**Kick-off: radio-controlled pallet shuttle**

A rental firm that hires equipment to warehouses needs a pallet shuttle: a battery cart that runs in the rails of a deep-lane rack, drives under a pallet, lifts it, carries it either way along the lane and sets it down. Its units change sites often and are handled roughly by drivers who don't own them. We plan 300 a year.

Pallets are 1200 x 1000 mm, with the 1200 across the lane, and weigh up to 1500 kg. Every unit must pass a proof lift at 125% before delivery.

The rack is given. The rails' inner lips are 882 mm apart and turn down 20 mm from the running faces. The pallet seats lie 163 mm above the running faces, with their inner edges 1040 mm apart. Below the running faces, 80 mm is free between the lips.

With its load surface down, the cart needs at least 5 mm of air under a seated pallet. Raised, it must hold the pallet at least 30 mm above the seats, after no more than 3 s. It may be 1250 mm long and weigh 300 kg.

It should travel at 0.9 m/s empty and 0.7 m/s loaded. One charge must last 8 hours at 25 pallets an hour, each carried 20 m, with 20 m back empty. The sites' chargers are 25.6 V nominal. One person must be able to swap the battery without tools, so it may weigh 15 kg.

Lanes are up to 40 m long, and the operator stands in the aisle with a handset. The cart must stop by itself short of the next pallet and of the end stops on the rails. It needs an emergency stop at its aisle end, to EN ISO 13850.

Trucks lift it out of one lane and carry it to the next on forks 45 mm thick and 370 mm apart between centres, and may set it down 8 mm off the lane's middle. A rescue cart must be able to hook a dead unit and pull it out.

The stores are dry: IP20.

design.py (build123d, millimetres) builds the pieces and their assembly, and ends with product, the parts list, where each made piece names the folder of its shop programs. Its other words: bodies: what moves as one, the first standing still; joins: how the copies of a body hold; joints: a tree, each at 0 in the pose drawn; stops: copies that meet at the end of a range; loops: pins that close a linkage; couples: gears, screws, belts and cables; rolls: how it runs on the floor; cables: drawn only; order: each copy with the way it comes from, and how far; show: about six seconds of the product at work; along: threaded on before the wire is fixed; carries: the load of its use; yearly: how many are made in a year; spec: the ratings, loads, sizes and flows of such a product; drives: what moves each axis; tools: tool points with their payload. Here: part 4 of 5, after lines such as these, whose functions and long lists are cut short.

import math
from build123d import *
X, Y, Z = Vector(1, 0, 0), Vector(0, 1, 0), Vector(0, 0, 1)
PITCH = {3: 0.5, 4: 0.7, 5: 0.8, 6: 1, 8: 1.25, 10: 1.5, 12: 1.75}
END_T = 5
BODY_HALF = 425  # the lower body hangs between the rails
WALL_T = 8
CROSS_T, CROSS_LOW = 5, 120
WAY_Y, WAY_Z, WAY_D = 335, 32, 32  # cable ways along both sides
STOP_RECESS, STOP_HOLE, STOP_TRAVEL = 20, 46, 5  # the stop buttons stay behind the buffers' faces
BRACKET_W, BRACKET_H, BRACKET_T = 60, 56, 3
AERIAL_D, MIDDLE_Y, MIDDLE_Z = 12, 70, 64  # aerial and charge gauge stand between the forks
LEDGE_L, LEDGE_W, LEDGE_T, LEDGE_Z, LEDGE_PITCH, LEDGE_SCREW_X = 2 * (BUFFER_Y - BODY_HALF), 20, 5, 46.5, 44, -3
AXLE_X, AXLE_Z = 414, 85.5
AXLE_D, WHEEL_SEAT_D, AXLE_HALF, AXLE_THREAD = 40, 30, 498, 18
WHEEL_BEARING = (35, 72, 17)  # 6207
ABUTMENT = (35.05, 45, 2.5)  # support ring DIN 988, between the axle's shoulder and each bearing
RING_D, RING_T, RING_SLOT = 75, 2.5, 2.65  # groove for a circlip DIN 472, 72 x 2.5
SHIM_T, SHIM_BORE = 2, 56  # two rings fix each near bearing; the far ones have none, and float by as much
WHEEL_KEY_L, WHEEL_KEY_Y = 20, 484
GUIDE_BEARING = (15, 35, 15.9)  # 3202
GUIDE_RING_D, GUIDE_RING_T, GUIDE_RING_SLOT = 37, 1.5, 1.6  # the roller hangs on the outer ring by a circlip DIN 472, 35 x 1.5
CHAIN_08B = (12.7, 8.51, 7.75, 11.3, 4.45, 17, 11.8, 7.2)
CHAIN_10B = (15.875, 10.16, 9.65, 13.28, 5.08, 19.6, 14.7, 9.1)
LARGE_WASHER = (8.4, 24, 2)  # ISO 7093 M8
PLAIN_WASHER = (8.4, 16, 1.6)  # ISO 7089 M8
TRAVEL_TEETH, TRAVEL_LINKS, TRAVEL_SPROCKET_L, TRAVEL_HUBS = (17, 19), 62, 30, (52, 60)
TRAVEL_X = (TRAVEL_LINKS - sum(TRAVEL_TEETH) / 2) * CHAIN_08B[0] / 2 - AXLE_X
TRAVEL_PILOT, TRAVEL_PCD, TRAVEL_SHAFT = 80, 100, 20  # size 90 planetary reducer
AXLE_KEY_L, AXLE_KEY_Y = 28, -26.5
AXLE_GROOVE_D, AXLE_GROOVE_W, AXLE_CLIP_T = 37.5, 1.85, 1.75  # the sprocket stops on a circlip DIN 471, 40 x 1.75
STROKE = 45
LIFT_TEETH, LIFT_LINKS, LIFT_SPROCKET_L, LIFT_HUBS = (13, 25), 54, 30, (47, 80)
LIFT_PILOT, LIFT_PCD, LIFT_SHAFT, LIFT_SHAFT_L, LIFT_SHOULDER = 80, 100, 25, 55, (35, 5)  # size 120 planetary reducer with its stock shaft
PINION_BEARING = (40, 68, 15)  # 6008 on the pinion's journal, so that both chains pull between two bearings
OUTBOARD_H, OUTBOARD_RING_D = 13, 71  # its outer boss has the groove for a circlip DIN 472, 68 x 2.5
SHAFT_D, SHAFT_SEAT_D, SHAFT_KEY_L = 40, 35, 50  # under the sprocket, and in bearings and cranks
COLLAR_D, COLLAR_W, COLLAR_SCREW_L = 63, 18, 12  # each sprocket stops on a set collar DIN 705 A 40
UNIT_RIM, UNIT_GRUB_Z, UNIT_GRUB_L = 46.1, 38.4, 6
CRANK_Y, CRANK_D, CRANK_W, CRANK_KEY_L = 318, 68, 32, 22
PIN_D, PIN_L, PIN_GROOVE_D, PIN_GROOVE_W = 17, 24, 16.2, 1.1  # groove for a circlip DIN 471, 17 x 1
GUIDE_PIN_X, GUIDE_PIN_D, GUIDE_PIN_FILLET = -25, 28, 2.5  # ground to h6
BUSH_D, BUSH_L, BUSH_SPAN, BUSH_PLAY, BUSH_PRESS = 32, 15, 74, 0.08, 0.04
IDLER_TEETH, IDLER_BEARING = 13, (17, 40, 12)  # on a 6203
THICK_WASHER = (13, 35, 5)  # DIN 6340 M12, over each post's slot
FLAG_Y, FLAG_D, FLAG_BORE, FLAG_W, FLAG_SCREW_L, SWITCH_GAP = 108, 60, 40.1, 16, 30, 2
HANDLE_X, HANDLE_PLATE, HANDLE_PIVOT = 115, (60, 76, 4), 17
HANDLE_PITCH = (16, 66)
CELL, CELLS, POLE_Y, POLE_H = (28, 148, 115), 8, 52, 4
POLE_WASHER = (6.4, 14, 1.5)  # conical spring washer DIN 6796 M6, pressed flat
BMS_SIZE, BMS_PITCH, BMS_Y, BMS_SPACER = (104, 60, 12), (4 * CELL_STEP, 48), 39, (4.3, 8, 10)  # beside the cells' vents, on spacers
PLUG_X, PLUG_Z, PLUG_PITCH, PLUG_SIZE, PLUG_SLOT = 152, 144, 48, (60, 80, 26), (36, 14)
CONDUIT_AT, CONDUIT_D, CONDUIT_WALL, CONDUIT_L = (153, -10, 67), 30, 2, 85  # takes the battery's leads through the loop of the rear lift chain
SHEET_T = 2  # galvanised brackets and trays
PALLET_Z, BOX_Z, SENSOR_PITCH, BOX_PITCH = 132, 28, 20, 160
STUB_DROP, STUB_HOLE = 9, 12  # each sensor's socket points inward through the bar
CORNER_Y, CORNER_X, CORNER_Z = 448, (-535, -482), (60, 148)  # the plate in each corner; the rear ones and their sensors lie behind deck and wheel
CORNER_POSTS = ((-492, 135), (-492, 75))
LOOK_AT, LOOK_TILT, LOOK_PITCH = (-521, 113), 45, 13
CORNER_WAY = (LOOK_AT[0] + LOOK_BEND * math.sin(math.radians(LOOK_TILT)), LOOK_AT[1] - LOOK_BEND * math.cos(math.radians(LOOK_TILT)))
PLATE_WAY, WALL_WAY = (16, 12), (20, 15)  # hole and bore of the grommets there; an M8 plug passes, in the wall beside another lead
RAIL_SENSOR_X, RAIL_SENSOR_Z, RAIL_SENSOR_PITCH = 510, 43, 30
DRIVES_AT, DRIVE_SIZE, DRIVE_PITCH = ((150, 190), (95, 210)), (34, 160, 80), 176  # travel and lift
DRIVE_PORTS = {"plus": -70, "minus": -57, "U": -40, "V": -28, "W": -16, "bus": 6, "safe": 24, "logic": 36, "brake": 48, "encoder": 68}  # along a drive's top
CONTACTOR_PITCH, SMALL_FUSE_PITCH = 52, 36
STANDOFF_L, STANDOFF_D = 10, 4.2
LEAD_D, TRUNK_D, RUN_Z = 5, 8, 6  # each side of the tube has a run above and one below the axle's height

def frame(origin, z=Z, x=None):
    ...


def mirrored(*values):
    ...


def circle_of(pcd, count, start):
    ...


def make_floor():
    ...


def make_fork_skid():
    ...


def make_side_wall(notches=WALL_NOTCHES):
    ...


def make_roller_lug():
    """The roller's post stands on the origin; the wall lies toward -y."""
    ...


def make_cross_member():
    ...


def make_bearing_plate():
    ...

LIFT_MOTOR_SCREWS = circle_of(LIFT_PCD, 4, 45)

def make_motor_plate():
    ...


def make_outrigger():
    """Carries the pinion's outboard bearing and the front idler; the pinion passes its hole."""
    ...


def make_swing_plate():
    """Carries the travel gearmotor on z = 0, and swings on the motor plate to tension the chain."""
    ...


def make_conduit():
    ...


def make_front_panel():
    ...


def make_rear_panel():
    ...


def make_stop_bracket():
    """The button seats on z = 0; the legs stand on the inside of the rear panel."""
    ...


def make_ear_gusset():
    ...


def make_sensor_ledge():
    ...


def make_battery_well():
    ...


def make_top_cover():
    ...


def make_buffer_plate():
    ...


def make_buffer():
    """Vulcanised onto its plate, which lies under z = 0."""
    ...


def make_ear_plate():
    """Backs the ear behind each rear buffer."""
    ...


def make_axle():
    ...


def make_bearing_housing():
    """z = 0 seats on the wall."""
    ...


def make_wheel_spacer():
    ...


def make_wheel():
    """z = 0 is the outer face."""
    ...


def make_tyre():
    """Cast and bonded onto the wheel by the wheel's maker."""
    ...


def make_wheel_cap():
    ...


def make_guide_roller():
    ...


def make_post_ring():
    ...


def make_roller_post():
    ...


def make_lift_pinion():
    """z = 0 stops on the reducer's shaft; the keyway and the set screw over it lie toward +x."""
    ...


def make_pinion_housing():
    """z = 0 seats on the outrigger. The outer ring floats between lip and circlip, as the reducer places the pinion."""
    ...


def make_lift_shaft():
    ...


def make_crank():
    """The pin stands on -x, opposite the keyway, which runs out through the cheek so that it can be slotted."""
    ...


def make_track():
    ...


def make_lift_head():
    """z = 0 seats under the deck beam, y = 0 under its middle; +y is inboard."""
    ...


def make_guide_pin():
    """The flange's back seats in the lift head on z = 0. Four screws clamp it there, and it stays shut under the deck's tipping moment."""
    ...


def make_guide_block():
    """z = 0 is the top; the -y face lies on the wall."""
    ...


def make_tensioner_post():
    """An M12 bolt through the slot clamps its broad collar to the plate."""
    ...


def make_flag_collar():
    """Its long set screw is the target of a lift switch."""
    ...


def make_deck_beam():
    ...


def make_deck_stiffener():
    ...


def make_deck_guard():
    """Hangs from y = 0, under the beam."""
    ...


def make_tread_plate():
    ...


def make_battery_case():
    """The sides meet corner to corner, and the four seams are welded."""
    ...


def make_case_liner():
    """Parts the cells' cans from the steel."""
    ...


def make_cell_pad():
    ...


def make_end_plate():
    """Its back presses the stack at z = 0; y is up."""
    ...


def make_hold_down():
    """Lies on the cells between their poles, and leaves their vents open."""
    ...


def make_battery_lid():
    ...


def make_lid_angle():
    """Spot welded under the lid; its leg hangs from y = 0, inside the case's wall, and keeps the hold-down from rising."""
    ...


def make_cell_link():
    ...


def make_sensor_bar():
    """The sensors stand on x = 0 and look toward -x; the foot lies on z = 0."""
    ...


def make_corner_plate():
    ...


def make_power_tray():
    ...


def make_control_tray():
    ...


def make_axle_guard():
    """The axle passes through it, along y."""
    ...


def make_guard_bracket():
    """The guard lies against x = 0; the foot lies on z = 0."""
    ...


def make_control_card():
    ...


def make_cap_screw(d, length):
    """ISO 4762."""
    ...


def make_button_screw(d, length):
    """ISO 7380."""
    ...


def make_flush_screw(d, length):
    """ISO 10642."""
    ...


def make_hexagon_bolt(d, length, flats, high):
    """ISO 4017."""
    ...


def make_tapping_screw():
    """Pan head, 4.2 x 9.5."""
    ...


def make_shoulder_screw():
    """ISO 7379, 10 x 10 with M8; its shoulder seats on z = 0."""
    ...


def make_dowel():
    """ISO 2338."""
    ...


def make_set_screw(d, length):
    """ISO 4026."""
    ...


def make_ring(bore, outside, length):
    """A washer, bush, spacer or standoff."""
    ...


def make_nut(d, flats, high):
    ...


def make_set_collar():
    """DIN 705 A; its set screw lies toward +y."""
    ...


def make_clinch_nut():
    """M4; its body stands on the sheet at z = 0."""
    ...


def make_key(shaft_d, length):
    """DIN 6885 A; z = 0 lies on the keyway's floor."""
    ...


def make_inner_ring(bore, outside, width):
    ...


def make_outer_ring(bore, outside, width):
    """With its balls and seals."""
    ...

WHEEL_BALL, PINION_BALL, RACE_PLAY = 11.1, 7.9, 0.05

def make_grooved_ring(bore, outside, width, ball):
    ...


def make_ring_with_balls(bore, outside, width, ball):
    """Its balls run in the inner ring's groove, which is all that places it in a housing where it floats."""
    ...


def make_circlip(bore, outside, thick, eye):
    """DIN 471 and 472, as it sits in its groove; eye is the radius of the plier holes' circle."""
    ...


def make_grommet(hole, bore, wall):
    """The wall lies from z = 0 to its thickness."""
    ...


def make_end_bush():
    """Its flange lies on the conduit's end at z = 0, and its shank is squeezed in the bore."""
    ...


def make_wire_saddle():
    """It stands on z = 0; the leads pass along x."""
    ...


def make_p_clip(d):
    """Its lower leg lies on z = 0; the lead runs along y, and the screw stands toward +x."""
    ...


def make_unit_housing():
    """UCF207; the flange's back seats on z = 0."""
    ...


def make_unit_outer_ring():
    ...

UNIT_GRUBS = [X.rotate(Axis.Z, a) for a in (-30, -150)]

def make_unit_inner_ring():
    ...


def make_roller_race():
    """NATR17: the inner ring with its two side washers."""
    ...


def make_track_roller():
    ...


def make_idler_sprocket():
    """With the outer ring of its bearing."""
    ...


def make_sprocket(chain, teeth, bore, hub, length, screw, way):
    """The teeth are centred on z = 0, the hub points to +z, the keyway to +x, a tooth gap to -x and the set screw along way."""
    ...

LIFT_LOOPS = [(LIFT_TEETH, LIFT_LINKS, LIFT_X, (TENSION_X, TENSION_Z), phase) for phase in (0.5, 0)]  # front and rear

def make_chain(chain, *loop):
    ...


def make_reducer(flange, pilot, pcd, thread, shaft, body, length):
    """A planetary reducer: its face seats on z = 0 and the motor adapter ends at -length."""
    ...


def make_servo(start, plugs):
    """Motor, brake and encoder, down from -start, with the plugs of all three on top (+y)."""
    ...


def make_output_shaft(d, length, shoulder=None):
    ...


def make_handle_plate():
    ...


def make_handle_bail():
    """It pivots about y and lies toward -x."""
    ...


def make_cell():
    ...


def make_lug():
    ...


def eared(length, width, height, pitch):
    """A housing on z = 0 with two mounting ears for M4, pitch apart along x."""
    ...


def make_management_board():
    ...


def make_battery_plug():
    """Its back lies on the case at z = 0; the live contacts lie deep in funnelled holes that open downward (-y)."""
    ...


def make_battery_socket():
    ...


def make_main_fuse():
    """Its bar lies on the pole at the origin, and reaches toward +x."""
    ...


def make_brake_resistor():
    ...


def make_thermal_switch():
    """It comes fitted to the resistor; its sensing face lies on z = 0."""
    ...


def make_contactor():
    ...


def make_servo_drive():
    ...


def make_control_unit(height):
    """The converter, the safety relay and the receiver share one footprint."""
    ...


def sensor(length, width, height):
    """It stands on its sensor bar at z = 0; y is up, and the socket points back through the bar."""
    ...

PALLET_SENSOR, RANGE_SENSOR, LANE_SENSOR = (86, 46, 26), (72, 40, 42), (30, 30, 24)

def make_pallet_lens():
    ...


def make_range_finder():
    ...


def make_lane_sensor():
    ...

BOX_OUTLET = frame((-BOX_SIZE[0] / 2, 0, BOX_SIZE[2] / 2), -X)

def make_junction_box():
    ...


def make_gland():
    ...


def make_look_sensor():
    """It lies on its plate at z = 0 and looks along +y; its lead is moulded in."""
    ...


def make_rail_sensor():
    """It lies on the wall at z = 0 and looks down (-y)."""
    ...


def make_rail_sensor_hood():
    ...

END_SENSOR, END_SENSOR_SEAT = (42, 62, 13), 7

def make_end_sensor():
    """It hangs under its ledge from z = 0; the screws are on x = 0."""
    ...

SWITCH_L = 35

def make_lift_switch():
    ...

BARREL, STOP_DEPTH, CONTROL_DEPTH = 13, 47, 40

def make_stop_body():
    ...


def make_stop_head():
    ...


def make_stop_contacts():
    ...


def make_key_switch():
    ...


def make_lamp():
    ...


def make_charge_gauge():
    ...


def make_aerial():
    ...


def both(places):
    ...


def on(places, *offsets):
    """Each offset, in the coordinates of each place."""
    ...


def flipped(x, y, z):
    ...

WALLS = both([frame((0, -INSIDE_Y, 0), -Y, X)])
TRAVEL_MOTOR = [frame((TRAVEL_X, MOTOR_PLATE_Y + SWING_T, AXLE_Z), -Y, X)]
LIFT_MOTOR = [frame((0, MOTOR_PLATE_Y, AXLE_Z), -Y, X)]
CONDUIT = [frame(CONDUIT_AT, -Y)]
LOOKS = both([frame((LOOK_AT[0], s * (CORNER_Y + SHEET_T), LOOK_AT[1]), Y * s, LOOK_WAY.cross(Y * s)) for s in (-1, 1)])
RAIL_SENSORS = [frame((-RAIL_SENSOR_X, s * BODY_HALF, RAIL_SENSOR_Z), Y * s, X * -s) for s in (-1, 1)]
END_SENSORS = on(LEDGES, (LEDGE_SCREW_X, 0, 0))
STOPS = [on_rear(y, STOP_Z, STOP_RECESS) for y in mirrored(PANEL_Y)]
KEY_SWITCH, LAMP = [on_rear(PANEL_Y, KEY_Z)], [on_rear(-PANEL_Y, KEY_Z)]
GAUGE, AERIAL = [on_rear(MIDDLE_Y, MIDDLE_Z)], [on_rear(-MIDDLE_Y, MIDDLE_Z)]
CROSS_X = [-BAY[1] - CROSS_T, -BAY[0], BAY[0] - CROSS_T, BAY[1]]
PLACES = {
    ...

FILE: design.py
    "Corner plate": both([frame((0, y, 0), -Y, X) for y in mirrored(CORNER_Y + SHEET_T / 2)]),
    "Corner spacer": both([frame((x, s * BODY_HALF, z), Y * s) for s in (-1, 1) for x, z in CORNER_POSTS]),
    "Corner screw": both([frame((x, s * (CORNER_Y + SHEET_T), z), Y * s) for s in (-1, 1) for x, z in CORNER_POSTS]),
    "Look sensor": LOOKS[:2],
    "Rear look sensor": LOOKS[2:],
    "Look sensor screw": on(LOOKS, *(flipped(x, 0, -SHEET_T) for x in mirrored(LOOK_PITCH / 2))),
    "Rail sensor": RAIL_SENSORS,
    "Rail sensor hood": RAIL_SENSORS,
    "Rail sensor screw": on(RAIL_SENSORS, *((x, 0, 53) for x in mirrored(RAIL_SENSOR_PITCH / 2))),
    "End sensor": END_SENSORS,
    "End sensor screw": on(END_SENSORS, *(flipped(0, y, -END_SENSOR_SEAT) for y in mirrored(LEDGE_PITCH / 2))),
    "Stop button body": STOPS,
    "Stop button head": STOPS,
    "Stop button contacts": STOPS,
    "Key switch": KEY_SWITCH,
    "Signal lamp": LAMP,
    "Charge gauge": GAUGE,
    "Panel nut": on(STOPS, flipped(0, 0, -BRACKET_T)) + on(KEY_SWITCH + LAMP + GAUGE, flipped(0, 0, -END_T)),
    "Aerial": AERIAL,
    "Aerial nut": on(AERIAL, flipped(0, 0, -END_T)),
    "Way grommet": [frame((x, y, WAY_Z), X) for y, some in ((-WAY_Y, CROSS_X), (WAY_Y, CROSS_X[2:])) for x in some],
    "Power grommet": on(CONDUIT, flipped(0, 0, 0), (0, 0, CONDUIT_L)),
    "Corner grommet": on(WALLS, *((x, CORNER_WAY[1], 0) for x in mirrored(CORNER_WAY[0]))),
    "Plate grommet": both([frame((CORNER_WAY[0], s * CORNER_Y, CORNER_WAY[1]), Y * s) for s in (-1, 1)]),
}

SERVO_PLUGS = [
    [y + DRIVE_PORTS[port] - motor.position.Y for port in ("V", "brake", "encoder")] for (_, y), motor in zip(DRIVES_AT, TRAVEL_MOTOR + LIFT_MOTOR)
]


def placed(name, piece):
    return [place * piece for place in PLACES[name]]


if __name__ == "__main__":
    assembly = Compound(children=[
        *placed("Floor", make_floor()),  # Floor
        *placed("Fork skid", make_fork_skid()),  # Fork skid
        *placed("Side wall", make_side_wall()),  # Side wall
        *placed("Roller lug", make_roller_lug()),  # Roller lug
        *placed("Cross member", make_cross_member()),  # Cross member
        *placed("Bearing plate", make_bearing_plate()),  # Bearing plate
        *placed("Nest pin", make_dowel()),  # Nest pin
        *placed("Motor plate", make_motor_plate()),  # Motor plate
        *placed("Outrigger", make_outrigger()),  # Outrigger
        *placed("Conduit", make_conduit()),  # Conduit
        *placed("Front panel", make_front_panel()),  # Front panel
        *placed("Rear panel", make_rear_panel()),  # Rear panel
        *placed("Stop bracket", make_stop_bracket()),  # Stop bracket
        *placed("Ear gusset", make_ear_gusset()),  # Ear gusset
        *placed("Sensor ledge", make_sensor_ledge()),  # Sensor ledge
        *placed("Battery well", make_battery_well()),  # Battery well
        *placed("Top cover", make_top_cover()),  # Top cover
        *placed("Cover screw", make_button_screw(5, 8)),  # Cover screw
        *placed("Buffer plate", make_buffer_plate()),  # Buffer plate
        *placed("Buffer", make_buffer()),  # Buffer
        *placed("Buffer screw", make_cap_screw(5, 10)),  # Buffer screw
        *placed("Ear plate", make_ear_plate()),  # Ear plate
        *placed("Ear plate screw", make_button_screw(4, 6)),  # Ear plate screw
        *placed("Axle", make_axle()),  # Axle
        *placed("Bearing housing", make_bearing_housing()),  # Bearing housing
        *placed("Housing screw", make_cap_screw(8, 20)),  # Housing screw
        *placed("Wheel bearing outer ring", make_ring_with_balls(*WHEEL_BEARING, WHEEL_BALL)),  # Wheel bearing outer ring
        *placed("Wheel bearing inner ring", make_grooved_ring(*WHEEL_BEARING, WHEEL_BALL)),  # Wheel bearing inner ring
        *placed("Abutment ring", make_ring(*ABUTMENT)),  # Abutment ring
        *placed("Bearing shim", make_ring(SHIM_BORE, WHEEL_BEARING[1] - 0.1, SHIM_T)),  # Bearing shim
        *placed("Bore circlip", make_circlip(66, RING_D, RING_T, 31.5)),  # Bore circlip
        *placed("Wheel spacer", make_wheel_spacer()),  # Wheel spacer
        *placed("Wheel key", make_key(WHEEL_SEAT_D, WHEEL_KEY_L)),  # Wheel key
        *placed("Wheel", make_wheel()),  # Wheel
        *placed("Tyre", make_tyre()),  # Tyre
        *placed("Wheel cap", make_wheel_cap()),  # Wheel cap
        *placed("Cap screw", make_flush_screw(8, 20)),  # Cap screw
        *placed("Roller post", make_roller_post()),  # Roller post
        *placed("Guide bearing inner ring", make_inner_ring(*GUIDE_BEARING)),  # Guide bearing inner ring
        *placed("Guide bearing outer ring", make_outer_ring(*GUIDE_BEARING)),  # Guide bearing outer ring
        *placed("Guide roller", make_guide_roller()),  # Guide roller
        *placed("Roller circlip", make_circlip(31, GUIDE_RING_D, GUIDE_RING_T, 15)),  # Roller circlip
        *placed("Post ring", make_post_ring()),  # Post ring
        *placed("Post screw", make_button_screw(8, 16)),  # Post screw
        *placed("Post washer", make_ring(*LARGE_WASHER)),  # Post washer
        *placed("Travel reducer", make_reducer(90, TRAVEL_PILOT, TRAVEL_PCD, 6, TRAVEL_SHAFT, 84, 120)),  # Travel reducer
        *placed("Travel servo", make_servo(120, SERVO_PLUGS[0])),  # Travel servo
        *placed("Travel output shaft", make_output_shaft(TRAVEL_SHAFT, 40)),  # Travel output shaft
        *placed("Swing plate", make_swing_plate()),  # Swing plate
        *placed("Travel motor screw", make_flush_screw(6, 20)),  # Travel motor screw
        *placed("Pivot screw", make_shoulder_screw()),  # Pivot screw
        *placed("Clamp washer", make_ring(*LARGE_WASHER)),  # Clamp washer
        *placed("Clamp screw", make_cap_screw(8, 20)),  # Clamp screw
        *placed("Travel pinion", make_sprocket(CHAIN_08B, TRAVEL_TEETH[0], TRAVEL_SHAFT, TRAVEL_HUBS[0], TRAVEL_SPROCKET_L, 6, X)),  # Travel pinion
        *placed("Axle sprocket", make_sprocket(CHAIN_08B, TRAVEL_TEETH[1], AXLE_D, TRAVEL_HUBS[1], TRAVEL_SPROCKET_L, 8, Y)),  # Axle sprocket
        *placed("Axle key", make_key(AXLE_D, AXLE_KEY_L)),  # Axle key
        *placed("Axle circlip", make_circlip(AXLE_GROOVE_D, 47, AXLE_CLIP_T, 22)),  # Axle circlip
        *placed("Travel chain", make_chain(CHAIN_08B, TRAVEL_TEETH, TRAVEL_LINKS, AXLE_X + TRAVEL_X)),  # Travel chain
        *placed("Lift reducer", make_reducer(0, LIFT_PILOT, LIFT_PCD, 10, LIFT_SHOULDER[0], 115, 175)),  # Lift reducer
        *placed("Lift servo", make_servo(175, SERVO_PLUGS[1])),  # Lift servo
        *placed("Lift output shaft", make_output_shaft(LIFT_SHAFT, LIFT_SHAFT_L, LIFT_SHOULDER)),  # Lift output shaft
        *placed("Lift motor screw", make_button_screw(10, 25)),  # Lift motor screw
        *placed("Lift pinion", make_lift_pinion()),  # Lift pinion
        *placed("Pinion set screw", make_set_screw(6, 8)),  # Pinion set screw
        *placed("Pinion bearing inner ring", make_grooved_ring(*PINION_BEARING, PINION_BALL)),  # Pinion bearing inner ring
        *placed("Pinion bearing outer ring", make_ring_with_balls(*PINION_BEARING, PINION_BALL)),  # Pinion bearing outer ring
        *placed("Pinion housing", make_pinion_housing()),  # Pinion housing
        *placed("Pinion circlip", make_circlip(62, OUTBOARD_RING_D, RING_T, 29.5)),  # Pinion circlip
        *placed("Pinion housing washer", make_ring(*PLAIN_WASHER)),  # Pinion housing washer
        *placed("Pinion housing screw", make_button_screw(8, 20)),  # Pinion housing screw
        *placed("Lift sprocket", make_sprocket(CHAIN_10B, LIFT_TEETH[1], SHAFT_D, LIFT_HUBS[1], LIFT_SPROCKET_L, 8, Y)),  # Lift sprocket
        *placed("Hub set screw", make_set_screw(8, 10)),  # Hub set screw
        *placed("Lift chain", make_chain(CHAIN_10B, *LIFT_LOOPS[0])),  # Lift chain
        *placed("Rear lift chain", make_chain(CHAIN_10B, *LIFT_LOOPS[1])),  # Rear lift chain
        *placed("Tensioner post", make_tensioner_post()),  # Tensioner post
        *placed("Idler sprocket", make_idler_sprocket()),  # Idler sprocket
        *placed("Idler inner ring", make_inner_ring(*IDLER_BEARING)),  # Idler inner ring
        *placed("Idler circlip", make_circlip(PIN_GROOVE_D, 20.5, 1, 9.7)),  # Idler circlip
        *placed("Tensioner washer", make_ring(*THICK_WASHER)),  # Tensioner washer
        *placed("Tensioner screw", make_hexagon_bolt(12, 30, 18, 7.5)),  # Tensioner screw
        *placed("Lift shaft", make_lift_shaft()),  # Lift shaft
        *placed("Shaft key", make_key(SHAFT_D, SHAFT_KEY_L)),  # Shaft key
        *placed("Shaft collar", make_set_collar()),  # Shaft collar
        *placed("Collar set screw", make_set_screw(10, COLLAR_SCREW_L)),  # Collar set screw
        *placed("Lift bearing housing", make_unit_housing()),  # Lift bearing housing
        *placed("Lift bearing outer ring", make_unit_outer_ring()),  # Lift bearing outer ring
        *placed("Lift bearing inner ring", make_unit_inner_ring()),  # Lift bearing inner ring
        *placed("Bearing set screw", make_set_screw(8, UNIT_GRUB_L)),  # Bearing set screw
        *placed("Lift bearing screw", make_cap_screw(12, 30)),  # Lift bearing screw
        *placed("Crank", make_crank()),  # Crank
        *placed("Crank key", make_key(SHAFT_SEAT_D, CRANK_KEY_L)),  # Crank key
        *placed("Crank set screw", make_set_screw(8, 16)),  # Crank set screw
        *placed("Roller race", make_roller_race()),  # Roller race
        *placed("Track roller", make_track_roller()),  # Track roller
        *placed("Pin circlip", make_circlip(PIN_GROOVE_D, 20.5, 1, 9.7)),  # Pin circlip
        *placed("Flag collar", make_flag_collar()),  # Flag collar
        *placed("Flag screw", make_cap_screw(8, FLAG_SCREW_L)),  # Flag screw
        *placed("Lift switch", make_lift_switch()),  # Lift switch
        *placed("Switch nut", make_nut(12, 17, 4)),  # Switch nut
        *placed("Guide block", make_guide_block()),  # Guide block
        *placed("Guide bush", make_ring(GUIDE_PIN_D + BUSH_PLAY, BUSH_D + BUSH_PRESS, BUSH_L)),  # Guide bush
        *placed("Block dowel", make_dowel()),  # Block dowel
        *placed("Block washer", make_ring(13, 24, 2.5)),  # Block washer
        *placed("Block screw", make_cap_screw(12, 35)),  # Block screw
        *placed("Track", make_track()),  # Track
        *placed("Lift head", make_lift_head()),  # Lift head
        *placed("Guide pin", make_guide_pin()),  # Guide pin
        *placed("Guide pin screw", make_cap_screw(8, 16)),  # Guide pin screw
        *placed("Track dowel", make_dowel()),  # Track dowel
        *placed("Track screw", make_cap_screw(10, 30)),  # Track screw
        *placed("Deck beam", make_deck_beam()),  # Deck beam
        *placed("Deck stiffener", make_deck_stiffener()),  # Deck stiffener
        *placed("Deck guard", make_deck_guard()),  # Deck guard
        *placed("Deck screw", make_flush_screw(8, 16)),  # Deck screw
        *placed("Tread plate", make_tread_plate()),  # Tread plate
        *placed("Tread screw", make_flush_screw(3, 8)),  # Tread screw
        *placed("Battery case", make_battery_case()),  # Battery case
        *placed("Case liner", make_case_liner()),  # Case liner
        *placed("Cell", make_cell()),  # Cell
        *placed("Cell pad", make_cell_pad()),  # Cell pad
        *placed("End plate", make_end_plate()),  # End plate
        *placed("End plate nut", make_clinch_nut()),  # End plate nut
        *placed("Hold-down", make_hold_down()),  # Hold-down
        *placed("Hold-down screw", make_button_screw(4, 16)),  # Hold-down screw
        *placed("Cell link", make_cell_link()),  # Cell link
        *placed("Cell lug", make_lug()),  # Cell lug
        *placed("Main fuse", make_main_fuse()),  # Main fuse
        *placed("Pole washer", make_ring(*POLE_WASHER)),  # Pole washer
        *placed("Pole screw", make_button_screw(6, 10)),  # Pole screw
        *placed("Board spacer", make_ring(*BMS_SPACER)),  # Board spacer
        *placed("Management board", make_management_board()),  # Management board
        *placed("Board screw", make_button_screw(4, 20)),  # Board screw
        *placed("Battery plug", make_battery_plug()),  # Battery plug
        *placed("Case screw", make_button_screw(4, 8)),  # Case screw
        *placed("Battery lid", make_battery_lid()),  # Battery lid
        *placed("Lid angle", make_lid_angle()),  # Lid angle
        *placed("Lid nut", make_clinch_nut()),  # Lid nut
        *placed("Lid screw", make_button_screw(4, 8)),  # Lid screw
        *placed("Lid peg screw", make_cap_screw(4, 6)),  # Lid peg screw
        *placed("Handle plate", make_handle_plate()),  # Handle plate
        *placed("Handle bail", make_handle_bail()),  # Handle bail
        *placed("Handle screw", make_button_screw(4, 6)),  # Handle screw
        *placed("Battery socket", make_battery_socket()),  # Battery socket
        *placed("Brake resistor", make_brake_resistor()),  # Brake resistor
        *placed("Thermal switch", make_thermal_switch()),  # Thermal switch
        *placed("Holder screw", make_button_screw(4, 8)),  # Holder screw
        *placed("Foot screw", make_button_screw(4, 6)),  # Foot screw
        *placed("Power tray", make_power_tray()),  # Power tray
        *placed("Power tray nut", make_clinch_nut()),  # Power tray nut
        *placed("Servo drive", make_servo_drive()),  # Servo drive
        *placed("Contactor", make_contactor()),  # Contactor
        *placed("Control fuse", eared(24, 30, 30, SMALL_FUSE_PITCH)),  # Control fuse
        *placed("Precharge unit", eared(24, 30, 30, SMALL_FUSE_PITCH)),  # Precharge unit
        *placed("Power tray screw", make_button_screw(4, 10)),  # Power tray screw
        *placed("Control tray", make_control_tray()),  # Control tray
        *placed("Control tray nut", make_clinch_nut()),  # Control tray nut
        *placed("Converter", make_control_unit(28)),  # Converter
        *placed("Safety relay", make_control_unit(25)),  # Safety relay
        *placed("Radio receiver", make_control_unit(22)),  # Radio receiver
        *placed("Control tray screw", make_button_screw(4, 10)),  # Control tray screw
        *placed("Standoff", make_ring(3, STANDOFF_D, STANDOFF_L)),  # Standoff
        *placed("Control card", make_control_card()),  # Control card
        *placed("Card screw", make_button_screw(3, 6)),  # Card screw
        *placed("Axle guard", make_axle_guard()),  # Axle guard
        *placed("Guard bracket", make_guard_bracket()),  # Guard bracket
        *placed("Lead clip", make_p_clip(LEAD_D)),  # Lead clip
        *placed("Trunk clip", make_p_clip(TRUNK_D)),  # Trunk clip
        *placed("Guard screw", make_tapping_screw()),  # Guard screw
        *placed("Bracket screw", make_button_screw(4, 8)),  # Bracket screw
        *placed("Sensor bar", make_sensor_bar()),  # Sensor bar
        *placed("Pallet sensor", sensor(*PALLET_SENSOR)),  # Pallet sensor
        *placed("Pallet sensor lens", make_pallet_lens()),  # Pallet sensor lens
        *placed("Range finder", make_range_finder()),  # Range finder
        *placed("Junction box", make_junction_box()),  # Junction box
        *placed("Cable gland", make_gland()),  # Cable gland
        *placed("Lane sensor", make_lane_sensor()),  # Lane sensor
        *placed("Wire saddle", make_wire_saddle()),  # Wire saddle
        *placed("Sensor screw", make_button_screw(4, 8)),  # Sensor screw
        *placed("Bar grommet", make_grommet(STUB_HOLE, 8, SHEET_T)),  # Bar grommet
        *placed("Corner plate", make_corner_plate()),  # Corner plate
        *placed("Corner spacer", make_ring(5.3, 10, CORNER_Y - BODY_HALF)),  # Corner spacer
        *placed("Corner screw", make_button_screw(5, 30)),  # Corner screw
        *placed("Look sensor", make_look_sensor()),  # Look sensor
        *placed("Rear look sensor", make_look_sensor()),  # Rear look sensor
        *placed("Look sensor screw", make_button_screw(3, 6)),  # Look sensor screw
        *placed("Rail sensor", make_rail_sensor()),  # Rail sensor
        *placed("Rail sensor hood", make_rail_sensor_hood()),  # Rail sensor hood
        *placed("Rail sensor screw", make_cap_screw(4, 60)),  # Rail sensor screw
        *placed("End sensor", make_end_sensor()),  # End sensor
        *placed("End sensor screw", make_cap_screw(4, 12)),  # End sensor screw
        *placed("Stop button body", make_stop_body()),  # Stop button body
        *placed("Stop button head", make_stop_head()),  # Stop button head
        *placed("Stop button contacts", make_stop_contacts()),  # Stop button contacts
        *placed("Key switch", make_key_switch()),  # Key switch
        *placed("Signal lamp", make_lamp()),  # Signal lamp
        *placed("Charge gauge", make_charge_gauge()),  # Charge gauge
        *placed("Panel nut", make_nut(22, 27, 6)),  # Panel nut
        *placed("Aerial", make_aerial()),  # Aerial
        *placed("Aerial nut", make_nut(12, 17, 4)),  # Aerial nut
        *placed("Way grommet", make_grommet(WAY_D, 25, CROSS_T)),  # Way grommet
        *placed("Power grommet", make_end_bush()),  # Power grommet
        *placed("Corner grommet", make_grommet(*WALL_WAY, WALL_T)),  # Corner grommet
        *placed("Plate grommet", make_grommet(*PLATE_WAY, SHEET_T)),  # Plate grommet
    ])


YELLOW, BLUE = "#f6bf2f paint", "#1b8fd0 plastic"
TRAVEL_GEARMOTOR = "servo gear motor 24 V 700 W 3000 rpm with encoder, spring brake and planetary gearbox 16:1"
LIFT_GEARMOTOR = "servo gear motor 24 V 700 W 3000 rpm with encoder, spring brake and planetary gearbox 140:1"
LIFT_BEARING = "flanged bearing unit UCF207, shaft 35, bolts 92 apart"
WHEEL_BALLS = "deep groove ball bearing 6207-2RS C3, 35 x 72 x 17"
GUIDE_BALLS = "double row angular contact ball bearing 3202-2RS, 15 x 35 x 15.9"
PINION_BALLS = "deep groove ball bearing 6008-2RS, 40 x 68 x 15"
IDLER = "idler sprocket 10B-1, 13 teeth, on a sealed ball bearing 6203, 17 x 40 x 12"
PIN_CIRCLIP = "shaft circlip DIN 471 17 x 1, groove 16.2 x 1.1"
BRAKE_RESISTOR = "aluminium-clad brake resistor 0.5 ohm, 200 W, with thermal switch 120 C, opens when hot, 2 A"
DRIVE_WHEEL = "drive wheel 125 x 50, cast polyurethane 92 Shore A bonded to a steel centre, bore 30 H7, keyway 8, 550 kg at 4 km/h"
LARGE_WASHER_NAME = "large or penny washer ISO7093 M8, 24 x 2, zinc steel"
LOOK_SENSOR = "miniature laser sensor 24 V PNP, time of flight, trips at a set distance up to 1 m, with 1 m of lead and M8 plug"
STOP_BUTTON = "emergency stop button 22 mm, 40 mm head, twist release, 2 NC"
PAYLOAD_KG = 1500


def made(folder, material, finish):
    return {"folder": folder, "material": material, "finish": finish}


def bought(name, finish=None, material=None, grams=None, **more):
    return {key: value for key, value in dict(bought=name, finish=finish, material=material, grams=grams, **more).items() if value}


def thread(d, start, end, pitch=None, male=False):
    return {"male": male, "d": d, "pitch": pitch or PITCH[d], "from": start, "to": end}


def radial(d, way, outside, bore, z):
    return thread(d, *(list(way * across / 2 + Z * z) for across in (outside, bore)))


def back(pitch, d=4):
    return [thread(d, (x, 0, 0), (x, 0, 2 * d)) for x in mirrored(pitch / 2)]


BARREL_THREAD = [thread(22, (0, 0, -0.5), (0, 0, -BARREL), 1.5, True)]

PIECES = {
    "Floor": made("floor", "mild steel S235", YELLOW),
    "Fork skid": made("fork_skid", "rubber NBR", "black rubber"),
    "Side wall": made("side_wall", "structural steel S355", YELLOW),
    "Roller lug": made("roller_lug", "structural steel S355", YELLOW),
    "Cross member": made("cross_member", "mild steel S235", YELLOW),
    "Bearing plate": made("bearing_plate", "mild steel S235", YELLOW),
    "Nest pin": bought("ISO2338 6x20", "bright steel"),
    "Motor plate": made("motor_plate", "mild steel S235", YELLOW),
    "Outrigger": made("outrigger", "mild steel S235", YELLOW),
    "Conduit": made("conduit", "mild steel S235", YELLOW),
    "Front panel": made("front_panel", "mild steel S235", YELLOW),
    "Rear panel": made("rear_panel", "mild steel S235", YELLOW),
    "Stop bracket": made("stop_bracket", "mild steel S235", YELLOW),
    "Ear gusset": made("ear_gusset", "mild steel S235", YELLOW),
    "Sensor ledge": made("sensor_ledge", "mild steel S235", YELLOW),
    "Battery well": made("battery_well", "steel DC01", YELLOW),
    "Top cover": made("top_cover", "steel DC01", YELLOW),
    "Cover screw": bought("ISO7380 M5x8", "blackened steel"),
    "Buffer plate": made("buffer_plate", "mild steel S235", "blackened steel"),
    "Buffer": made("buffer", "rubber NR", "black rubber"),
    "Buffer screw": bought("ISO4762 M5x10", "blackened steel"),
    "Ear plate": made("ear_plate", "galvanised steel DX51D", "zinc steel"),
    "Ear plate screw": bought("ISO7380 M4x6", "zinc steel"),
    "Axle": made("axle", "alloy steel 42CrMo4", "bright steel"),
    "Bearing housing": made("bearing_housing", "steel C45", "blackened steel"),
    "Housing screw": bought("ISO4762 M8x20", "blackened steel"),
    "Wheel bearing outer ring": bought(WHEEL_BALLS, "bright steel", "bearing steel 100Cr6", 210),
    "Wheel bearing inner ring": bought(WHEEL_BALLS, "bright steel", "bearing steel 100Cr6", 80),
    "Abutment ring": bought("support ring DIN 988 35 x 45 x 2.5", "bright steel", "spring steel", 12),
    "Bearing shim": bought("shim ring DIN 988 56 x 72 x 2", "bright steel", "steel", 25),
    "Bore circlip": bought("bore circlip DIN 472 72 x 2.5, groove 75 x 2.65", "blackened steel", "spring steel", 18, flexible=True),
    "Wheel spacer": made("wheel_spacer", "steel C45", "blackened steel"),
    "Wheel key": bought("parallel key DIN6885 A 8 x 7 x 20, steel C45", "bright steel", "steel C45", 8),
    "Wheel": bought(DRIVE_WHEEL, "#8d9094 paint", "steel C45", 2250),
    "Tyre": bought(DRIVE_WHEEL, "black rubber", "polyurethane rubber", 215),
    "Wheel cap": made("wheel_cap", "free-cutting steel 11SMnPb30", "zinc steel"),
    "Cap screw": bought("ISO10642 M8x20", "zinc steel"),
    "Roller post": made("roller_post", "free-cutting steel 11SMnPb30", "blackened steel"),
    "Guide bearing inner ring": bought(GUIDE_BALLS, "bright steel", "bearing steel 100Cr6", 22),
    "Guide bearing outer ring": bought(GUIDE_BALLS, "bright steel", "bearing steel 100Cr6", 46),
    "Guide roller": made("guide_roller", "steel C45", "blackened steel"),
    "Roller circlip": bought("bore circlip DIN 472 35 x 1.5, groove 37 x 1.6", "blackened steel", "spring steel", 3.3, flexible=True),
    "Post ring": made("post_ring", "free-cutting steel 11SMnPb30", "blackened steel"),
    "Post screw": bought("ISO7380 M8x16", "zinc steel"),
    "Post washer": bought(LARGE_WASHER_NAME, "zinc steel", "steel", 6),
    "Travel reducer": bought(TRAVEL_GEARMOTOR, "aluminium", "steel", 3000, threads=[thread(6, (x, y, 0), (x, y, -14)) for x, y in circle_of(TRAVEL_PCD, 4, 45)]),
    "Travel servo": bought(TRAVEL_GEARMOTOR, "black paint", "aluminium 6061-T6", 3300),
    "Travel output shaft": bought(TRAVEL_GEARMOTOR, "bright steel", "alloy steel 42CrMo4", 200),
    "Swing plate": made("swing_plate", "mild steel S235", "blackened steel"),
    "Travel motor screw": bought("ISO10642 M6x20", "blackened steel"),
    "Pivot screw": bought("shoulder screw 10 x 10, M8, ISO 7379, 12.9", "blackened steel", "alloy steel 42CrMo4", 20, threads=[thread(8, (0, 0, 0), (0, 0, -13), male=True)]),
    "Clamp washer": bought(LARGE_WASHER_NAME, "zinc steel", "steel", 6),
    "Clamp screw": bought("ISO4762 M8x20", "blackened steel"),
    "Travel pinion": bought("sprocket 08B-1, 17 teeth, bore 20, keyway 6", "steel", "steel C45", 490, threads=[radial(6, X, TRAVEL_HUBS[0], TRAVEL_SHAFT, TRAVEL_SPROCKET_L / 2)]),
    "Axle sprocket": bought("sprocket 08B-1, 19 teeth, bore 40, keyway 12", "steel", "steel C45", 440, threads=[radial(8, Y, TRAVEL_HUBS[1], AXLE_D, TRAVEL_SPROCKET_L / 2)]),
    "Axle key": bought("parallel key DIN6885 A 12 x 8 x 28, steel C45", "bright steel", "steel C45", 19),
    "Axle circlip": bought("shaft circlip DIN 471 40 x 1.75, groove 37.5 x 1.85", "blackened steel", "spring steel", 6, flexible=True),
    "Travel chain": bought("roller chain 08B-1, simplex, 62 pitches", "grey steel", "steel", 550),
    "Lift reducer": bought(LIFT_GEARMOTOR, "aluminium", "steel", 8500, threads=[thread(10, (x, y, 0), (x, y, -22)) for x, y in LIFT_MOTOR_SCREWS]),
    "Lift servo": bought(LIFT_GEARMOTOR, "black paint", "aluminium 6061-T6", 3300),
    "Lift output shaft": bought(LIFT_GEARMOTOR, "bright steel", "alloy steel 42CrMo4", 400),
    "Lift motor screw": bought("ISO7380 M10x25", "blackened steel"),
    "Lift pinion": made("lift_pinion", "alloy steel 42CrMo4", "blackened steel"),
    "Pinion set screw": bought("ISO4026 M6x8", "blackened steel"),
    "Pinion bearing inner ring": bought(PINION_BALLS, "bright steel", "bearing steel 100Cr6", 65),
    "Pinion bearing outer ring": bought(PINION_BALLS, "bright steel", "bearing steel 100Cr6", 125),
    "Pinion housing": made("pinion_housing", "steel C45", "blackened steel"),
    "Pinion circlip": bought("bore circlip DIN 472 68 x 2.5, groove 71 x 2.65", "blackened steel", "spring steel", 16, flexible=True),
    "Pinion housing washer": bought("ISO7089 M8", "blackened steel"),
    "Pinion housing screw": bought("ISO7380 M8x20", "blackened steel"),
    "Lift sprocket": bought("sprocket 10B-1, 25 teeth, bore 40, keyway 12", "steel", "steel C45", 1350, threads=[radial(8, Y, LIFT_HUBS[1], SHAFT_D, LIFT_SPROCKET_L / 2)]),
    "Hub set screw": bought("ISO4026 M8x10", "blackened steel"),
    "Lift chain": bought("roller chain 10B-1, simplex, 54 pitches", "grey steel", "steel", 800),
    "Rear lift chain": bought("roller chain 10B-1, simplex, 54 pitches", "grey steel", "steel", 800),
    "Tensioner post": made("tensioner_post", "steel C45", "blackened steel"),
    "Idler sprocket": bought(IDLER, "steel", "steel C45", 190),
    "Idler inner ring": bought(IDLER, "bright steel", "bearing steel 100Cr6", 20),
    "Idler circlip": bought(PIN_CIRCLIP, "blackened steel", "spring steel", 0.8, flexible=True),
    "Tensioner washer": bought("thick washer DIN 6340 M12, 13 x 35 x 5, tempered", "blackened steel", "steel C45", 33),
    "Tensioner screw": bought("ISO4017 M12x30", "blackened steel"),
    "Lift shaft": made("lift_shaft", "alloy steel 42CrMo4", "bright steel"),  # bright bar bought quenched and tempered, 42CrMo4+QT to EN 10277
    "Shaft key": bought("parallel key DIN6885 A 12 x 8 x 50, steel C45", "bright steel", "steel C45", 36),
    "Shaft collar": bought("set collar DIN 705 A 40, 40 x 63 x 18", "bright steel", "steel", 255, threads=[radial(10, Y, COLLAR_D, SHAFT_D, COLLAR_W / 2)]),
    "Collar set screw": bought("ISO4026 M10x12", "blackened steel"),
    "Lift bearing housing": bought(LIFT_BEARING, "green paint", "cast iron", 1050),
    "Lift bearing outer ring": bought(LIFT_BEARING, "bright steel", "bearing steel 100Cr6", 250),
    "Lift bearing inner ring": bought(LIFT_BEARING, "bright steel", "bearing steel 100Cr6", 210, threads=[radial(8, way, UNIT_RIM, SHAFT_SEAT_D, UNIT_GRUB_Z) for way in UNIT_GRUBS]),
    "Bearing set screw": bought("ISO4026 M8x6", "blackened steel"),
    "Lift bearing screw": bought("ISO4762 M12x30", "blackened steel"),
    "Crank": made("crank", "alloy steel 42CrMo4", "blackened steel"),  # bar bought quenched and tempered, 42CrMo4+QT
    "Crank key": bought("parallel key DIN6885 A 10 x 8 x 22, steel C45", "bright steel", "steel C45", 12),
    "Crank set screw": bought("ISO4026 M8x16", "blackened steel"),
    "Roller race": bought("needle roller bearing, yoke track roller NATR17-PP, 17 x 40 x 21", "bright steel", "bearing steel 100Cr6", 45),
    "Track roller": bought("needle roller bearing, yoke track roller NATR17-PP, 17 x 40 x 21", "bright steel", "bearing steel 100Cr6", 100),
    "Pin circlip": bought(PIN_CIRCLIP, "blackened steel", "spring steel", 0.8, flexible=True),
    "Flag collar": made("flag_collar", "free-cutting steel 11SMnPb30", "zinc steel"),
    "Flag screw": bought("ISO4762 M8x30", "zinc steel"),
    "Lift switch": bought("inductive proximity switch M12, 24 V PNP, 4 mm", "nickel", "brass", 30, threads=[thread(12, (0, 0, 0), (0, 0, SWITCH_L), 1, True)]),
    "Switch nut": bought("sensor lock nut M12 x 1", "nickel", "brass", 4, threads=[thread(12, (0, 0, 0), (0, 0, 4), 1)]),
    "Guide block": made("guide_block", "aluminium 6061-T6", "aluminium"),
    "Guide bush": bought("wrapped composite bush 28 x 32 x 15", "bronze", "mild steel strip with sintered bronze and PTFE lining", 21),
    "Block dowel": bought("ISO2338 6x20", "bright steel"),
    "Block washer": bought("ISO7089 M12", "blackened steel"),
    "Block screw": bought("ISO4762 M12x35", "blackened steel"),
    "Track": made("track", "wear steel 450 HB", "blackened steel"),
    "Lift head": made("lift_head", "structural steel S355", "blackened steel"),
    "Guide pin": made("guide_pin", "alloy steel 42CrMo4", "bright steel"),
    "Guide pin screw": bought("ISO4762 M8x16", "blackened steel"),
    "Track dowel": bought("ISO2338 6x20", "bright steel"),
    "Track screw": bought("ISO4762 M10x30", "blackened steel"),
    "Deck beam": made("deck_beam", "structural steel S355", "#8d9094 paint"),
    "Deck stiffener": made("deck_stiffener", "mild steel S235", "#6e7175 paint"),
    "Deck guard": made("deck_guard", "steel DC01", "#8d9094 paint"),
    "Deck screw": bought("ISO10642 M8x16", "blackened steel"),

    "Tread plate": made("tread_plate", "aluminium 5052-H32", "aluminium"),
    "Tread screw": bought("ISO10642 M3x8", "zinc steel"),
    "Battery case": made("battery_case", "steel DC01", "black paint"),
    "Case liner": made("case_liner", "PP V0", "white plastic"),
    "Cell": bought("rechargeable lithium iron phosphate prismatic cell 3.2 V 52 Ah", "blue plastic", "aluminium", 970, threads=[thread(6, (0, y, CELL[2] + POLE_H), (0, y, CELL[2] + POLE_H - 8)) for y in mirrored(POLE_Y)]),
    "Cell pad": made("cell_pad", "foam", "black rubber"),
    "End plate": made("end_plate", "aluminium 5052-H32", "aluminium"),
    "End plate nut": bought("CLINCH M4"),
    "Hold-down": made("hold_down", "phenolic laminate", "brown plastic"),
    "Hold-down screw": bought("ISO7380 M4x16", "zinc steel"),
    "Cell link": made("cell_link", "copper", "nickel"),
    "Cell lug": bought("ring terminal 10 mm2, M6", "tin", "copper", 5),
    "Main fuse": bought("battery terminal fuse 50 A 58 V on its bar, M6", "black plastic", "PBT-GF30", 30),
    "Pole washer": bought("conical spring washer DIN 6796 M6, 6.4 x 14 x 1.5", "zinc steel", "spring steel", 1.4),
    "Pole screw": bought("ISO7380 M6x10", "zinc steel"),
    "Board spacer": bought("round spacer M4 x 10, bore 4.3, outside 8, nylon", "white plastic", "PA6", 0.4),
    "Management board": bought("battery management and protection board 8S 24 V 100 A with thermistor, balancer, charge counter and RS-485", "red paint", "aluminium", 200),
    "Board screw": bought("ISO7380 M4x20", "zinc steel"),
    "Battery plug": bought("blind-mate battery plug, 2 shrouded poles 100 A and 3 signal poles", "black plastic", "PBT-GF30", 150, threads=back(PLUG_PITCH)),
    "Case screw": bought("ISO7380 M4x8", "zinc steel"),
    "Battery lid": made("battery_lid", "steel DC01", "#26282b paint"),
    "Lid angle": made("lid_angle", "steel DC01", "black paint"),
    "Lid nut": bought("CLINCH M4"),
    "Lid screw": bought("ISO7380 M4x8", "blackened steel"),
    "Lid peg screw": bought("ISO4762 M4x6", "blackened steel"),
    "Handle plate": bought("folding chest handle 76 x 60, sprung flat", "#26282b paint", "zinc", 110, threads=[thread(4, (u, v, 0), (u, v, HANDLE_PLATE[2])) for u in mirrored(HANDLE_PITCH[0] / 2) for v in mirrored(HANDLE_PITCH[1] / 2)]),
    "Handle bail": bought("folding chest handle 76 x 60, sprung flat", "chrome", "steel", 25),
    "Handle screw": bought("ISO7380 M4x6", "blackened steel"),
    "Battery socket": bought("blind-mate battery socket, 2 poles 100 A and 3 signal poles, which float 1.5 mm", "black plastic", "PBT-GF30", 120),
    "Brake resistor": bought(BRAKE_RESISTOR, "aluminium", "aluminium", 450),
    "Thermal switch": bought(BRAKE_RESISTOR, "black plastic", "bakelite", 5),
    "Holder screw": bought("ISO7380 M4x8", "zinc steel"),
    "Foot screw": bought("ISO7380 M4x6", "zinc steel"),
    "Power tray": made("power_tray", "galvanised steel DX51D", "zinc steel"),
    "Power tray nut": bought("CLINCH M4"),
    "Servo drive": bought("low-voltage servo drive 24 V, 35 A rated, 100 A peak, separate logic supply 24 V 5 W, two-channel safe torque off, brake output, brake chopper, RS-485", "dark grey paint", "aluminium", 550),
    "Contactor": bought("DC contactor 100 A with mirror contact, coil 24 V 4 W", "black plastic", "PBT-GF30", 350),
    "Control fuse": bought("blade fuse 5 A in a holder with return terminal", "black plastic", "PBT-GF30", 25),
    "Precharge unit": bought("precharge relay 24 V with 10 ohm resistor, and contactor output at 90 % of the battery's voltage", "black plastic", "PBT-GF30", 45),
    "Power tray screw": bought("ISO7380 M4x10", "zinc steel"),
    "Control tray": made("control_tray", "galvanised steel DX51D", "zinc steel"),
    "Control tray nut": bought("CLINCH M4"),
    "Converter": bought("DC-DC converter 18-36 V to 24 V 60 W with remote on", "aluminium", "aluminium", 220),
    "Safety relay": bought("safety relay 24 V, two channels, three contacts of 6 A, monitored reset and feedback loop", "yellow plastic", "PBT-GF30", 160),
    "Radio receiver": bought("radio receiver 433 MHz, 5 V, serial", "grey plastic", "ABS", 80),
    "Control tray screw": bought("ISO7380 M4x10", "zinc steel"),
    "Standoff": bought("STANDOFF M3x10"),
    "Control card": made("control_card", "FR4", "green"),
    "Card screw": bought("ISO7380 M3x6", "zinc steel"),
    "Axle guard": made("axle_guard", "aluminium 6063-T6", "aluminium"),
    "Guard bracket": made("guard_bracket", "galvanised steel DX51D", "zinc steel"),
    "Lead clip": bought("nylon P-clip 5 mm, 10 wide, M4, black", "black plastic", "PA6", 0.6, flexible=True),
    "Trunk clip": bought("nylon P-clip 8 mm, 10 wide, M4, black", "black plastic", "PA6", 0.75, flexible=True),
    "Guard screw": bought("TAPPING 4.2x9.5", "zinc steel"),
    "Bracket screw": bought("ISO7380 M4x8", "zinc steel"),
    "Sensor bar": made("sensor_bar", "galvanised steel DX51D", "zinc steel"),
    "Pallet sensor": bought("photoelectric pallet sensor 24 V PNP, 300 mm", BLUE, "ABS", 70, threads=back(SENSOR_PITCH)),
    "Pallet sensor lens": bought("photoelectric pallet sensor 24 V PNP, 300 mm", "#b0524a plastic", "acrylic", 1),
    "Range finder": bought("laser distance sensor 24 V, 4 m, analogue output 0 to 10 V", "dark grey plastic", "ABS", 130, threads=back(SENSOR_PITCH)),
    "Junction box": bought("passive sensor junction box, 9 ports M8", "grey plastic", "PBT-GF30", 150, threads=[*back(BOX_PITCH), thread(16, *(list((BOX_OUTLET * Pos(0, 0, z)).position) for z in (0, -10)), 1.5)]),
    "Cable gland": bought("cable gland M16 x 1.5 for 5 to 10 mm", "black plastic", "PA6", 7, threads=[thread(16, (0, 0, 0), (0, 0, -8), 1.5, True)]),
    "Lane sensor": bought("ultrasonic obstacle sensor 24 V PNP, 1.5 m", "black plastic", "ABS", 45, threads=back(SENSOR_PITCH)),
    "Wire saddle": bought("screw-on wire saddle, M4, 20 x 16 inside", "white plastic", "PA6", 3, threads=[thread(4, (0, 0, 0), (0, 0, 8))]),
    "Sensor screw": bought("ISO7380 M4x8", "zinc steel"),
    "Bar grommet": bought("rubber grommet for a 12 mm hole, 2 mm panel", "black rubber", "rubber", 1, flexible=True),
    "Corner plate": made("corner_plate", "galvanised steel DX51D", "zinc steel"),
    "Corner spacer": bought("aluminium spacer M5, 10 x 23", "aluminium", "aluminium", 3.5),
    "Corner screw": bought("ISO7380 M5x30", "zinc steel"),
    "Look sensor": bought(LOOK_SENSOR, BLUE, "ABS", 15, threads=back(LOOK_PITCH, 3)),
    "Rear look sensor": bought(LOOK_SENSOR, "black plastic", "ABS", 15, threads=back(LOOK_PITCH, 3)),
    "Look sensor screw": bought("ISO7380 M3x6", "zinc steel"),
    "Rail sensor": bought("photoelectric rail marker sensor 24 V PNP", "black plastic", "ABS", 60),
    "Rail sensor hood": bought("photoelectric rail marker sensor 24 V PNP", BLUE, "ABS", 10),
    "Rail sensor screw": bought("ISO4762 M4x60", "blackened steel"),
    "End sensor": bought("flat inductive proximity sensor 24 V PNP, 15 mm", "dark grey plastic", "PBT-GF30", 50),
    "End sensor screw": bought("ISO4762 M4x12", "blackened steel"),
    "Stop button body": bought(STOP_BUTTON, "black plastic", "PA6", 14, threads=BARREL_THREAD),
    "Stop button head": bought(STOP_BUTTON, "red plastic", "PA6", 14),
    "Stop button contacts": bought(STOP_BUTTON, "grey plastic", "PA6", 28),
    "Key switch": bought("key switch 22 mm, 24 V, off - on - sprung reset, 2 NO", "chrome", "zinc", 50, threads=BARREL_THREAD),
    "Signal lamp": bought("signal lamp 22 mm, LED, 24 V, green", "green plastic", "PC", 20, threads=BARREL_THREAD),
    "Charge gauge": bought("battery charge gauge 22 mm, LED bar, 24 V, RS-485", "black plastic", "PC", 20, threads=BARREL_THREAD),
    "Panel nut": bought("panel nut M22 x 1.5", "grey plastic", "PA6", 3, threads=[thread(22, (0, 0, 0), (0, 0, 6), 1.5)]),
    "Aerial": bought("puck aerial 433 MHz, M12 stud", "black plastic", "ABS", 45, threads=[thread(AERIAL_D, (0, 0, -0.5), (0, 0, -BARREL), 1, True)]),
    "Aerial nut": bought("sensor lock nut M12 x 1", "nickel", "brass", 4, threads=[thread(12, (0, 0, 0), (0, 0, 4), 1)]),
    "Way grommet": bought("rubber grommet for a 32 mm hole, 5 mm panel", "black rubber", "rubber", 5, flexible=True),
    "Power grommet": bought("rubber end grommet for a tube of 26 mm bore", "black rubber", "rubber", 3, flexible=True),
    "Corner grommet": bought("rubber grommet for a 20 mm hole, 8 mm panel", "black rubber", "rubber", 2.5, flexible=True),
    "Plate grommet": bought("rubber grommet for a 16 mm hole, 2 mm panel", "black rubber", "rubber", 1.4, flexible=True),
}


def copies(*names):
    return [f"{name}-{k + 1}" for name in names for k in range(len(PLACES[name]))]


def nth(numbers, *names):
    return [f"{name}-{k}" for name in names for k in numbers]


def share(k, count, *names):
    """The k-th of count equal shares of each name's copies."""
    return [f"{name}-{n + 1}" for name in names for size in [len(PLACES[name]) // count] for n in range((k - 1) * size, k * size)]


def at_corners(corners, name):
    return [copy for k in corners for copy in share(k, 4, name)]


def place_of(copy):
    name, _, number = copy.rpartition("-")
    return PLACES[name][int(number) - 1]


def way_of(copy):
    return [round(v, 4) for v in place_of(copy).z_axis.direction]


FRONT, REAR, CORNERS = (1, 4), (2, 3), (1, 2, 3, 4)
ON_AXLE = ("Abutment ring", "Wheel bearing inner ring", "Wheel spacer", "Wheel key", "Wheel", "Tyre", "Wheel cap", "Cap screw")
ON_SHAFT = ("Lift bearing inner ring", "Crank", "Crank key", "Crank set screw", "Roller race", "Pin circlip")
ON_DECK = ("Deck beam", "Deck stiffener", "Deck guard", "Deck screw", "Tread plate", "Tread screw", "Lift head", "Guide pin", "Guide pin screw", "Track", "Track dowel", "Track screw")
IN_BATTERY = (
    "Battery case", "Case liner", "Cell", "Cell pad", "End plate", "End plate nut", "Hold-down", "Hold-down screw", "Cell link", "Cell lug", "Main fuse", "Pole washer", "Pole screw",
    "Board spacer", "Management board", "Board screw", "Battery plug", "Case screw", "Battery lid", "Lid angle", "Lid nut", "Lid screw", "Lid peg screw", "Handle plate", "Handle screw",
)

BODIES = {
    "frame": ["Floor-1"],
    "drive axle": ["Axle-1", "Axle key-1", "Axle circlip-1", "Axle sprocket-1", "Hub set screw-1", *nth(FRONT, *ON_AXLE)],
    "idler axle": ["Axle-2", *nth(REAR, *ON_AXLE)],
    "travel motor": ["Travel output shaft-1", "Travel pinion-1", "Pinion set screw-1"],
    "lift motor": ["Lift output shaft-1", "Lift pinion-1", "Pinion set screw-2", "Pinion bearing inner ring-1"],
    "front lift shaft": [*nth([1], "Lift shaft", "Shaft key", "Shaft collar", "Collar set screw", "Lift sprocket"), "Hub set screw-2", *nth(FRONT, *ON_SHAFT), *at_corners(FRONT, "Bearing set screw")],
    "rear lift shaft": [*nth([2], "Lift shaft", "Shaft key", "Shaft collar", "Collar set screw", "Lift sprocket"), "Hub set screw-3", *nth(REAR, *ON_SHAFT), *at_corners(REAR, "Bearing set screw"), *copies("Flag collar", "Flag screw")],
    **{f"track roller {k}": [f"Track roller-{k}"] for k in CORNERS},
    "near deck": share(1, 2, *ON_DECK),
    "far deck": share(2, 2, *ON_DECK),
    **{f"guide roller {k}": nth([k], "Guide roller", "Guide bearing outer ring", "Roller circlip") for k in CORNERS},
    **{f"tensioner {k}": [f"Idler sprocket-{k}"] for k in (1, 2)},
    **{f"stop button {k}": [f"Stop button head-{k}"] for k in (1, 2)},
    "battery": copies(*IN_BATTERY),
    **{f"handle {k}": [f"Handle bail-{k}"] for k in (1, 2)},
}
SHAFT_OF = {k: "front lift shaft" if k in FRONT else "rear lift shaft" for k in CORNERS}
DECK_OF = {k: "near deck" if k < 3 else "far deck" for k in CORNERS}


def joint(name, kind, moves, copy, axis, base="frame", **more):
    return {"name": name, "type": kind, "on": base, "moves": moves, "at": list(place_of(copy).position), "axis": list(axis), **more}


JOINTS = [
    joint("travel", "hinge", "drive axle", "Axle-1", Y),
    joint("idler", "hinge", "idler axle", "Axle-2", Y),
    joint("travel motor", "hinge", "travel motor", "Travel output shaft-1", Y),
    joint("lift", "hinge", "rear lift shaft", "Lift shaft-2", Y, range=[0, 180]),  # from switch to switch; past the top a load pulls the slack runs taut, and the idlers bear that
    joint("lift motor", "hinge", "lift motor", "Lift output shaft-1", Y),
    joint("front cranks", "hinge", "front lift shaft", "Lift shaft-1", Y),
    *(joint(f"track roller {k}", "hinge", f"track roller {k}", f"Track roller-{k}", Y, SHAFT_OF[k]) for k in CORNERS),
    joint("near deck", "slide", "near deck", "Guide pin-1", Z, range=[0, STROKE]),
    joint("far deck", "slide", "far deck", "Guide pin-3", Z, range=[0, STROKE]),
    *(joint(f"guide roller {k}", "hinge", f"guide roller {k}", f"Guide roller-{k}", Z) for k in CORNERS),
    *(joint(f"tensioner {k}", "hinge", f"tensioner {k}", f"Idler sprocket-{k}", Y) for k in (1, 2)),
    *(joint(f"stop button {k}", "slide", f"stop button {k}", f"Stop button head-{k}", -X, range=[0, STOP_TRAVEL]) for k in (1, 2)),
    joint("battery", "slide", "battery", "Battery case-1", Z, range=[0, 180], loose=True),
    # their own springs lay the handles flat
    *(joint(f"handle {k}", "hinge", f"handle {k}", f"Handle bail-{k}", Y * s, "battery", range=[0, 90], holds_by="hand") for k, s in ((1, -1), (2, 1))),
]


def pairs(kind, first, second):
    """Joins two lists copy by copy; the second may be shorter, and is then shared out evenly."""
    return [[a, second[k * len(second) // len(first)], kind] for k, a in enumerate(first)]
